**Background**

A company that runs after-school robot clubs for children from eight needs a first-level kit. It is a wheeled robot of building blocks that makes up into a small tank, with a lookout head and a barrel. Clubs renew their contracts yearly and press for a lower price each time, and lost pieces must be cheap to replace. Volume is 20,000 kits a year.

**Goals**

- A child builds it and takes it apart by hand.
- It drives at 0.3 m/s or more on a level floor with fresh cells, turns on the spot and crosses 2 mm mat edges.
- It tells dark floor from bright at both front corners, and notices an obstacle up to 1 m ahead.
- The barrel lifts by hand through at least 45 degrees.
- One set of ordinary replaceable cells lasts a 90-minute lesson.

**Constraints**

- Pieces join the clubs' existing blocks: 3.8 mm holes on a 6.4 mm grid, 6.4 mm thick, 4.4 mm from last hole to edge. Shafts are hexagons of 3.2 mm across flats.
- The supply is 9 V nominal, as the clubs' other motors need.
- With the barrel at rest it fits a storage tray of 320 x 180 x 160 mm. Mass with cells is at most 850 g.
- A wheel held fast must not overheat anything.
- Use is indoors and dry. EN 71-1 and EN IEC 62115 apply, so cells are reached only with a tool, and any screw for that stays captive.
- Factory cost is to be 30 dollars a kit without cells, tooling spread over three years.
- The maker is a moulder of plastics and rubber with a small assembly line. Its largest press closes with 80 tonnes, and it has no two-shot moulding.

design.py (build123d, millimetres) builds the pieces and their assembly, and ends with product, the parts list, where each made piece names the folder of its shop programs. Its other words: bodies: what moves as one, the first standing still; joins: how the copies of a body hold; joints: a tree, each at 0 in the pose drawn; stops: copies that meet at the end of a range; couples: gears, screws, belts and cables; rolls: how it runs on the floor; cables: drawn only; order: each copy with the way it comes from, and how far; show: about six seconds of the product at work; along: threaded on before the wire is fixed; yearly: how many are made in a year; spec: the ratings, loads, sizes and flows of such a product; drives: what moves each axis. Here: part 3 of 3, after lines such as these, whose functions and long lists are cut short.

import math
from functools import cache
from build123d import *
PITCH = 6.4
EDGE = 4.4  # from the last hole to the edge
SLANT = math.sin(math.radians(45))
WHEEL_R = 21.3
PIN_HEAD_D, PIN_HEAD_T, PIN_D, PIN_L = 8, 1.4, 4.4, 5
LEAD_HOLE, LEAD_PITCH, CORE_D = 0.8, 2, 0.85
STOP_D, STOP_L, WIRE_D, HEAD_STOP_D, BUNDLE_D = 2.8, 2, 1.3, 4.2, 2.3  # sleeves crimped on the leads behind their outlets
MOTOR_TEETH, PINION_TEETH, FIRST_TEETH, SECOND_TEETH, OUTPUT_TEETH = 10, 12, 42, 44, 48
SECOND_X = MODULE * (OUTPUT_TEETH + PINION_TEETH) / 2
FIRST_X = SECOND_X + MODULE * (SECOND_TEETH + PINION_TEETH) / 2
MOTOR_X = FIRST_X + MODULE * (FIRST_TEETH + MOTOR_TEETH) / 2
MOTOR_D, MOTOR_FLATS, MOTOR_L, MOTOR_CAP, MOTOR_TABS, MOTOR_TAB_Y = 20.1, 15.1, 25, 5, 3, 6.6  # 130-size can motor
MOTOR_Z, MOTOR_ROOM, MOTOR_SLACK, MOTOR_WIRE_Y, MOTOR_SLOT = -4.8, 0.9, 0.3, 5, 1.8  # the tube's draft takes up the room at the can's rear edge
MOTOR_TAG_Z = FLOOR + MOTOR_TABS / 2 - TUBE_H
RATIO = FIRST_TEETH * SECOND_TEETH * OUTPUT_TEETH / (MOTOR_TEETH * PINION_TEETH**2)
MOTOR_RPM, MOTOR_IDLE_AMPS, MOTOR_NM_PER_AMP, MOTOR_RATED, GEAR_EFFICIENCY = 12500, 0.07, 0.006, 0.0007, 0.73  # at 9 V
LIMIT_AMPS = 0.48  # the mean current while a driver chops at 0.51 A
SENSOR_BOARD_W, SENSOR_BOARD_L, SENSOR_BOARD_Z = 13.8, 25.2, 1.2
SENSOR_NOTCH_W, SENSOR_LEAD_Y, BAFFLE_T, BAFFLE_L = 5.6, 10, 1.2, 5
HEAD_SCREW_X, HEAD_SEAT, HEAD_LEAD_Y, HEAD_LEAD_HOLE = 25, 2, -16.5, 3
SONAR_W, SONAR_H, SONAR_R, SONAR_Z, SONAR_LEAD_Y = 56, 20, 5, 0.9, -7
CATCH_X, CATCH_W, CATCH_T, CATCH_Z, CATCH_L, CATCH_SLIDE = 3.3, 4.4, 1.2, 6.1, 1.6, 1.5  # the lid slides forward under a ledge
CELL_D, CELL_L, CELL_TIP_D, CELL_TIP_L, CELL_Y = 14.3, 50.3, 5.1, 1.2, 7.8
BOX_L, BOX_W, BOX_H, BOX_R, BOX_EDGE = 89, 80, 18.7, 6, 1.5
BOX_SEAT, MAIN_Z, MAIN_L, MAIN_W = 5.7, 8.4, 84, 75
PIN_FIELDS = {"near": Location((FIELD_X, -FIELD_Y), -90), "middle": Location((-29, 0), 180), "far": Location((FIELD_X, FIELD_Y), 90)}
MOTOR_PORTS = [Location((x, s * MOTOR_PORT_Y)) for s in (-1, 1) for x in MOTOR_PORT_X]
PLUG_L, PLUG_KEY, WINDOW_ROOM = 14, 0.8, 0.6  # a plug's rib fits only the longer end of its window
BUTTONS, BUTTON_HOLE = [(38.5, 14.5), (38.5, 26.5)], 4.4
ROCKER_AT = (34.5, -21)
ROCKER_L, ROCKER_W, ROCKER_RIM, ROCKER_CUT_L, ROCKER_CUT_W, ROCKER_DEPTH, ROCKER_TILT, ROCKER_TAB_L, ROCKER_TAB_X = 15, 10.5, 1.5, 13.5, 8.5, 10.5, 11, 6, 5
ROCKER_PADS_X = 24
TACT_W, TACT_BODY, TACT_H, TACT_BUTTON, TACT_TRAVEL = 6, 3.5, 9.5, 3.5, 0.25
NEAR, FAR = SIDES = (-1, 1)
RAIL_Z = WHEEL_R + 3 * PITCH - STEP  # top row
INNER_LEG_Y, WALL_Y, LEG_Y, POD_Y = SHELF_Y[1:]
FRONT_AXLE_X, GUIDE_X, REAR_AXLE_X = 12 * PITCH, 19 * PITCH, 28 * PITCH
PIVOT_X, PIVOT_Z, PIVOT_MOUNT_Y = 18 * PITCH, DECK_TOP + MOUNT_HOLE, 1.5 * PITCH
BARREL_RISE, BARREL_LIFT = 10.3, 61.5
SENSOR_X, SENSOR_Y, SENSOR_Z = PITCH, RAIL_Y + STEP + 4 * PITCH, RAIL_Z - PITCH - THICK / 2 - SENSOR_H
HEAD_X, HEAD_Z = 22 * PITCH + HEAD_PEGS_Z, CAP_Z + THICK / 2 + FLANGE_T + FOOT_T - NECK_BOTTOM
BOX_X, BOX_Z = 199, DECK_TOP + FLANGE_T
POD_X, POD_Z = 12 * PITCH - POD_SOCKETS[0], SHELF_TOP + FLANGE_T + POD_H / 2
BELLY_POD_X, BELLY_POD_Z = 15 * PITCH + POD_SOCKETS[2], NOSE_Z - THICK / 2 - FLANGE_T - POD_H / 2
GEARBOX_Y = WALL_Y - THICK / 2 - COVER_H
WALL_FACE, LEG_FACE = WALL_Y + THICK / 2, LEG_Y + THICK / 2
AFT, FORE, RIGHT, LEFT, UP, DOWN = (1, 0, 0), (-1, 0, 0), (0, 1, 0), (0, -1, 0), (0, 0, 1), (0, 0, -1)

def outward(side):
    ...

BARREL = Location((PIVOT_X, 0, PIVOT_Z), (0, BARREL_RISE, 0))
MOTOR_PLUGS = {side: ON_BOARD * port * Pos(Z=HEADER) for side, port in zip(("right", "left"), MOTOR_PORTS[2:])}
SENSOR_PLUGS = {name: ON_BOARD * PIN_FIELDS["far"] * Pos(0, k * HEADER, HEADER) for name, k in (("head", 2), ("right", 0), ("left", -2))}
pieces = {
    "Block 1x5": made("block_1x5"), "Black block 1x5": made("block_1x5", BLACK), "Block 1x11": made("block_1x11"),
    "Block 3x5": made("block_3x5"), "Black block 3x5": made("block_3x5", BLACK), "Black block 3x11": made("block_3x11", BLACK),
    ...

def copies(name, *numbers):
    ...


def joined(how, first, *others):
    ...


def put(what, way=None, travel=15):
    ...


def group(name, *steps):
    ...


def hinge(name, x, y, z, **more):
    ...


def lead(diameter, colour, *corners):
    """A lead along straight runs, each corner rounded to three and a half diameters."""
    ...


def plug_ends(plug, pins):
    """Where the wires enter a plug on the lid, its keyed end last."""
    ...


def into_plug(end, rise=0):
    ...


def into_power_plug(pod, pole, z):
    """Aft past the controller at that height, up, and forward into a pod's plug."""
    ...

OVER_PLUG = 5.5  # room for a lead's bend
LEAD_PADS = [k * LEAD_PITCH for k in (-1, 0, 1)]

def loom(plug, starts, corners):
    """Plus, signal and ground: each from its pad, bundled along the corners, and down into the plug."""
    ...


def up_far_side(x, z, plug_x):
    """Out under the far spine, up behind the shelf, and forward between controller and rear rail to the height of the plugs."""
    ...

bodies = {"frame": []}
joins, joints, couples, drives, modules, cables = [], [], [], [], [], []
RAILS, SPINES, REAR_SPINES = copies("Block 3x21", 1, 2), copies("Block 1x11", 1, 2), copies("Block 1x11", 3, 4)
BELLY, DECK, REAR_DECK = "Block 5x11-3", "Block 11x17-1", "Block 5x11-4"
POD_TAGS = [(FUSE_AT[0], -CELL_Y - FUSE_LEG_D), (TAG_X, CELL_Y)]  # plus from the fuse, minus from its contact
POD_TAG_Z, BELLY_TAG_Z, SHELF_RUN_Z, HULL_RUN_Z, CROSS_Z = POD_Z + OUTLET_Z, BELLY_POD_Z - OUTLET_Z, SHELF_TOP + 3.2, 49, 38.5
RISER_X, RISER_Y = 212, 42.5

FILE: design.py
for n, s, side in ((1, NEAR, "left"), (2, FAR, "right")):
    out, inward = outward(s), outward(-s)
    shelf, wall, legs, fender = f"Block 5x23-{n}", f"Block 5x11-{n}", copies("Block 3x5", n, n + 2), f"Black block 3x5-{n + 2}"
    angled, gear_pins = copies("Block 135", n, n + 2), copies("Gear pin", 2 * n - 1, 2 * n)
    four = range(4 * n - 3, 4 * n + 1)
    bodies |= {
        f"{side} wheel": [f"{name}-{n}" for name in ("Rim", "Tyre", "Short shaft", "Output gear")] + [f"Spacer-{n + 2}"],
        f"{side} second cluster": [f"Second cluster-{n}"], f"{side} first cluster": [f"First cluster-{n}"],
        f"{side} rotor": [f"Motor shaft-{n}", f"Motor pinion-{n}"], f"{side} guide wheel": [f"Guide wheel-{n}"],
        f"{side} front wheel": [f"{name}-{n}" for name in ("Gear wheel", "Long shaft", "Long spacer", "Spacer", "Red bush", "Half bush")],
    }
    joints += [hinge(f"{side} wheel", REAR_AXLE_X, s * WALL_Y, WHEEL_R), hinge(f"{side} front wheel", FRONT_AXLE_X, s * LEG_Y, WHEEL_R),
               hinge(f"{side} guide wheel", GUIDE_X, s * (WALL_FACE + PIN_L / 2), WHEEL_R)]
    train = [("wheel", "Output gear", 0, OUTPUT_TEETH), ("second cluster", "Second cluster", SECOND_X, SECOND_TEETH),
             ("first cluster", "First cluster", FIRST_X, FIRST_TEETH), ("rotor", "Motor pinion", MOTOR_X, None)]
    for (slow, wheel, _, count), (fast, pinion, x, _), driver in zip(train, train[1:], (PINION_TEETH, PINION_TEETH, MOTOR_TEETH)):
        joints.append(hinge(f"{side} {fast}", REAR_AXLE_X + x, s * GEARBOX_Y, WHEEL_R))
        couples.append({"follows": f"{side} {fast}", "drive": f"{side} {slow}", "ratio": -count / driver, "between": [f"{pinion}-{n}", f"{wheel}-{n}"]})
    drives.append({"joint": f"{side} wheel", "by": [f"Motor can-{n}", f"Motor shaft-{n}"], "rated": round(MOTOR_RATED * RATIO * GEAR_EFFICIENCY, 3),
                   "peak": round((LIMIT_AMPS - MOTOR_IDLE_AMPS) * MOTOR_NM_PER_AMP * RATIO * GEAR_EFFICIENCY, 3), "speed": round(6 * MOTOR_RPM / RATIO), "brake": False})
    joins += [
        *joined("press", RAILS[n - 1], BELLY, *copies("Black block 3x11", 1, 2), *copies("Frame 11", 1, 2), f"Black block 3x5-{n}"),
        *joined("press", f"Black block 3x5-{n}", f"Sensor top-{n}"),
        *joined("press", SPINES[n - 1], BELLY, shelf, DECK), *joined("press", REAR_SPINES[n - 1], shelf, DECK, REAR_DECK),
        *joined("press", shelf, wall, *legs, *angled, f"Angle mount-{n}"), *joined("snap", shelf, *copies("Connector", n, n + 2)),
        *[[a, b, "press"] for a in (shelf, f"Pod base-{n}") for b in copies("Adaptor", 2 * n - 1, 2 * n)], *joined("snap", f"Pod pin-{n}", BELLY, "Pod base-3"),
        *joined("press", fender, *angled), *joined("press", wall, f"Gearbox cover-{n}"), *joined("snap", wall, f"Wheel pin-{n}"),
        *joined("press", f"Block 90-{n}", *copies("Connector", n, n + 2), f"Frame 11-{n + 2}"),
        *joined("press", DECK, f"Block 135-{n + 4}", f"Triangle block-{n}", f"Angle mount-{n + 2}", f"Block 5x5-{n}", f"Adaptor-{n + 4}"),
        *joined("press", f"Block 135-{n + 4}", f"Frame 5-{n}", "Block 1x11-5"), *joined("press", f"Block 5x5-{n}", "Black block 3x5-5"),
        *joined("press", REAR_DECK, f"Adaptor-{n + 6}"), *joined("press", "Controller base-1", *copies("Adaptor", n + 4, n + 6)),
        *joined("press", f"Gearbox case-{n}", *gear_pins, f"Motor can-{n}"), *joined("press", f"Motor shaft-{n}", f"Motor pinion-{n}"),
        *joined("snap", f"Short shaft-{n}", f"Output gear-{n}", f"Rim-{n}"), *joined("press", f"Rim-{n}", f"Tyre-{n}"),
        *joined("press", f"Long shaft-{n}", f"Red bush-{n}", f"Half bush-{n}"), *joined("press", "Long shaft-3", f"Red bush-{n + 2}", f"Angle mount-{n + 2}"),
        *joined("press", f"Frame 21-{n}", "Block 1x11-6", "Block 1x5-1"),
        *joined("solder", "Sonar board-1", f"Transducer-{n}"), *joined("solder", "Main board-1", f"Button body-{n}"),
    ]
    modules += [
        group(f"{side} rotor", put([f"Motor can-{n}", f"Motor shaft-{n}"]), put(f"Motor pinion-{n}", out)),
        group(f"{side} gear motor", put(f"Gearbox case-{n}"), put(gear_pins, out, 20), put(copies("Lead stop", 2 * n + 5, 2 * n + 6), out, 45), put(f"@{side} rotor", out, 40), put(f"Output gear-{n}", out, 20),
              put(f"Second cluster-{n}", out), put(f"First cluster-{n}", out), put(f"Gearbox cover-{n}", out), put(copies("Long screw", *four), out, 20)),
        group(f"{side} sensor", put(f"Sensor bottom-{n}"), put(f"Sensor board-{n}", UP), put(f"Sensor top-{n}", UP), put(copies("Short screw", *four), UP)),
        group(f"{side} wheel", put(f"Rim-{n}"), put(f"Tyre-{n}", out, 20), put(f"Short shaft-{n}", inward), put(f"Spacer-{n + 2}", inward, 25)),
        group(f"{side} front axle", put(f"Gear wheel-{n}"), put(f"Long shaft-{n}", inward, 25), put(f"Red bush-{n}", out), put(f"Long spacer-{n}", inward, 30),
              put(legs[0], inward, 30), put(f"Spacer-{n}", inward, 20), put(f"Half bush-{n}", inward, 20), put(legs[1], inward)),
        group(f"{side} side", put(shelf), put(REAR_SPINES[n - 1], inward), put(wall, DOWN), put(f"Angle mount-{n}", DOWN, 45), put(angled, DOWN), put(f"@{side} front axle", DOWN, 50),
              put(fender, (-SLANT, 0, SLANT)), put(f"@{side} gear motor", inward), put(f"Guide wheel-{n}", out, 20), put(f"Wheel pin-{n}", out, 25), put(f"@{side} wheel", out, 40)),
    ]
    sensor_z, under_rail, riser = SENSOR_Z + SENSOR_BOARD_Z + CORE_D / 2, RAIL_Z - 2 * PITCH - EDGE - 1.5, RISER_X + 4 - 1.3 * s
    cables += loom(SENSOR_PLUGS[side], [[(SENSOR_X + s * x, s * y, sensor_z) for y in (SENSOR_Y - SENSOR_LEAD_Y, 46)] for x in LEAD_PADS],
                   [(SENSOR_X, s * 38, under_rail), (SENSOR_X, s * 19, under_rail), (30, s * 26, 18), (152, s * 26, 18), (166, s * 6, CROSS_Z), (190, 16 + 1.5 * s, CROSS_Z),
                    (riser, 16 + 1.5 * s, CROSS_Z), *up_far_side(riser, CROSS_Z, SENSOR_PLUGS[side].position.X)])
    for t, colour, end in zip(SIDES, ("black", "red"), plug_ends(MOTOR_PLUGS[side], 2)):  # both gear motors are wired alike: the program turns one round
        tag_x, tag_y, up, riser = REAR_AXLE_X + MOTOR_X - 1, s * (GEARBOX_Y + MOTOR_TAG_Z), -s * t, RISER_X + 11 - 2 * s + t
        low, high, turn = WHEEL_R + up * MOTOR_WIRE_Y, CROSS_Z - 0.8 * up, 204 + up
        cables.append(lead(WIRE_D, colour, (tag_x, tag_y, WHEEL_R + up * MOTOR_TAB_Y), (tag_x - 2.6, tag_y, low), (turn, tag_y, low), (turn, tag_y, high), (riser, tag_y, high),
                           *up_far_side(riser, high, end.X), *into_plug(end)))
    for pole, (colour, (x, y)) in enumerate(zip(("red", "black"), POD_TAGS)):
        outlet, outer = s * POD_Y + SIDES[pole] * CELL_Y, s * SIDES[pole]
        run_y, turn, ending = s * (46.4 + 0.9 * outer), 238 + outer, into_power_plug(side, pole, SHELF_RUN_Z)
        cables.append(lead(WIRE_D, colour, (POD_X + x, outlet, POD_TAG_Z), (136 + outer, outlet, POD_TAG_Z), (143 + outer, run_y, SHELF_RUN_Z), (turn, run_y, SHELF_RUN_Z),
                           (turn, ending[0][1], SHELF_RUN_Z), *ending))
    ending = into_power_plug("belly", n - 1, HULL_RUN_Z)
    cables.append(lead(WIRE_D, ("red", "black")[n - 1], (BELLY_POD_X - POD_TAGS[n - 1][0], s * CELL_Y, BELLY_TAG_Z), (74, s * CELL_Y, BELLY_TAG_Z), (74, s * 20, BELLY_TAG_Z),
                       (140, s * 20, BELLY_TAG_Z), (160, s * 19, HULL_RUN_Z), (200, ending[0][1], HULL_RUN_Z), *ending))
head_plug = SENSOR_PLUGS["head"].position
cables += loom(SENSOR_PLUGS["head"], [[(HEAD_X - SONAR_Z + CORE_D / 2, y, HEAD_Z + SONAR_LEAD_Y)] for y in LEAD_PADS],
               [(HEAD_X + 0.5, 0, HEAD_Z + HEAD_LEAD_Y), (161, 0, HEAD_Z + HEAD_LEAD_Y), (head_plug.X, 14, head_plug.Z + PLUG_L + OVER_PLUG)])
for y in (ROCKER_AT[1], ROCKER_AT[1] - ROCKER_TAB_X):
    cables.append(lead(1.1, "red", (BOX_X + ROCKER_AT[0] - 1.4, y, BOX_Z + 3.6), (BOX_X + ROCKER_PADS_X, y, BOX_Z + 3.6), (BOX_X + ROCKER_PADS_X, y, BOX_Z + MAIN_Z)))

for n, top, back in ((1, UP, AFT), (2, UP, AFT), (3, DOWN, FORE)):
    contacts = [f"{kind} contact-{n}" for kind in ("Bridge", "Minus", "Plus")]
    joins += [*joined("clamp", f"Pod base-{n}", *contacts), *joined("solder", f"Plus contact-{n}", f"Pod fuse-{n}"),
              *joined("press", f"Pod base-{n}", f"Insert-{n}"), *joined("press", f"Captive screw-{n}", f"Retaining washer-{n}")]
    modules.append(group(f"pod {n}", put(f"Pod base-{n}"), put(f"Insert-{n}", top), put(contacts, top), put(f"Pod fuse-{n}", top), put(copies("Lead stop", 2 * n - 1, 2 * n), top),
                         put(copies("AA cell", n, n + 3), top, 20), put(f"Retaining washer-{n}", top),
                         {"put": [f"Pod lid-{n}"], "path": [[CATCH_SLIDE * c for c in back], [15 * c for c in top]]}, put(f"Captive screw-{n}", top)))

HEADERS = [[f"{name} pins-{n}", f"{name} bar-{n}"] for name, places in (("Field", PIN_FIELDS), ("Motor port", MOTOR_PORTS)) for n in range(1, len(places) + 1)]
STRIPS, SOCKETS, POD_PLUGS = (copies(name, 1, 2, 3) for name in ("Socket strip", "Power socket", "Power plug"))
LID_PLUGS = copies("Two-pin plug", 1, 2) + copies("Three-pin plug", 1, 2, 3)
joins += [
    *joined("press", DECK, "Black block 1x5-1"), *joined("press", "Block 1x5-1", "Connector-5"),
    *joined("press", "Black block 3x5-5", "Head back-1"), *joined("snap", "Controller lid-1", "Switch housing-1"),
    *joined("solder", "Main board-1", *(pins for pins, _ in HEADERS), *STRIPS, *SOCKETS), *[[*header, "press"] for header in HEADERS],
    *[[a, b, "snap"] for a, b in zip(SOCKETS, POD_PLUGS)],
    *[[a, b, "press"] for a, b in zip(copies("Motor port pins", 3, 4) + 3 * ["Field pins-3"], LID_PLUGS)],
]
bodies |= {"barrel": ["Block 1x11-6", "Block 1x5-1", "Connector-5", *copies("Frame 21", 1, 2)], "rocker": ["Switch rocker-1"], "button 1": ["Button-1"], "button 2": ["Button-2"]}
joints += [
    hinge("barrel", PIVOT_X, 0, PIVOT_Z, axis=[0, 1, 0], range=[0, BARREL_LIFT], holds_by="hand"),
    hinge("rocker", BOX_X + ROCKER_AT[0], ROCKER_AT[1], BOX_Z + BOX_H + ROCKER_RIM / 2, axis=[-1, 0, 0], range=[0, 2 * ROCKER_TILT], holds_by=["Switch rocker-1", "Switch housing-1"]),
    *[{"name": f"button {n}", "type": "slide", "on": "frame", "moves": f"button {n}", "at": [BOX_X + x, y, BOX_Z + BOX_H], "axis": DOWN, "range": [0, TACT_TRAVEL], "holds_by": "hand"}
      for n, (x, y) in enumerate(BUTTONS, 1)],
]
ALONG_BARREL, OFF_BARREL = BARREL.x_axis.direction, BARREL.z_axis.direction
order = [
    *modules,
    group("sonar", put("Sonar board-1"), put(copies("Transducer", 1, 2), FORE)),
    group("head back", put("Head back-1"), put("Head lead stop-1", FORE, 25)),
    group("head", put("Head front-1"), put("@sonar", AFT, 25), put("@head back", AFT, 20), put(copies("Long screw", 9, 10), AFT, 20)),
    group("board", put("Main board-1"), put(["Button body-1", "Button-1"], UP), put(["Button body-2", "Button-2"], UP),
          *(put(header, UP) for header in HEADERS), put(STRIPS, UP), put(SOCKETS, DOWN)),
    group("controller", put("Controller lid-1"), put(["Switch housing-1", "Switch rocker-1"], UP, 25), put("@board", DOWN, 25), put("Controller base-1", DOWN), put(copies("Long screw", 11, 12, 13, 14), DOWN, 20)),
    group("barrel", put("Frame 21-1"), put(["Block 1x11-6", "Block 1x5-1"], OFF_BARREL), put("Frame 21-2", OFF_BARREL), put("Connector-5", -ALONG_BARREL)),
    put(BELLY), put(RAILS, DOWN), put(copies("Pod pin", 1, 2), DOWN, 30), put("@pod 3", DOWN, 30),
    put(copies("Black block 3x11", 1, 2), UP), put("Frame 11-1", FORE), put("Frame 11-2", FORE),
    put("Black block 3x5-1", LEFT), put("Black block 3x5-2", RIGHT), put("@left sensor", DOWN), put("@right sensor", DOWN),
    put(SPINES, UP), put("@left side", LEFT, 70), put("@right side", RIGHT, 70), put([DECK, REAR_DECK], UP),
    put(["Black block 1x5-1", *copies("Angle mount", 3, 4)], UP), put("@barrel", UP, 30), put(copies("Long spacer", 3, 4), AFT, 20),
    put("Long shaft-3", LEFT, 45), put("Red bush-3", LEFT), put("Red bush-4", RIGHT),
    put(copies("Triangle block", 1, 2), UP, 40), put(copies("Block 135", 5, 6), UP, 40), put(copies("Frame 5", 1, 2), UP), put("Block 1x11-5", (SLANT, 0, SLANT)),
    put(copies("Block 5x5", 1, 2), UP, 50), put("Black block 3x5-5", UP), put("@head", UP),
    put(copies("Connector", 1, 2, 3, 4), UP), {"put": copies("Block 90", 1, 2), "path": [(0, 0, 4), (10, 0, 0), (0, 0, 35)]}, put(copies("Frame 11", 3, 4), UP),
    put(copies("Adaptor", *range(1, 9)), UP), put("@controller", UP, 20), put("@pod 1", UP, 25), put("@pod 2", UP, 25), put(LID_PLUGS, UP, 40), put(POD_PLUGS, AFT, 40),
]

product = {
    "name": "Block-built tank robot", "yearly": 20000, "pieces": pieces,
    "bodies": bodies, "joins": joins, "joints": joints, "couples": couples, "drives": drives, "cables": cables, "order": order,
    "stops": [{"joint": "barrel", "at": 0, "between": ["Frame 21-1", "Black block 1x5-1"]}, {"joint": "barrel", "at": BARREL_LIFT, "between": ["Frame 21-2", "Block 1x11-5"]}],
    "rolls": {"along": FORE, "wheels": [["left wheel", "Tyre-1"], ["right wheel", "Tyre-2"], ["left front wheel", "Gear wheel-1"], ["right front wheel", "Gear wheel-2"]]},
    "show": [{"move": {"rocker": 2 * ROCKER_TILT}, "seconds": 0.5}, {"move": {"roll": 160}, "seconds": 2}, {"move": {"barrel": 35}, "seconds": 1},
             {"move": {"barrel": 0}, "seconds": 0.8}, {"move": {"roll": 0}, "seconds": 2}],
    "spec": {"grams": 740, "volts": 9, "size": [276, 161, 141]},
}
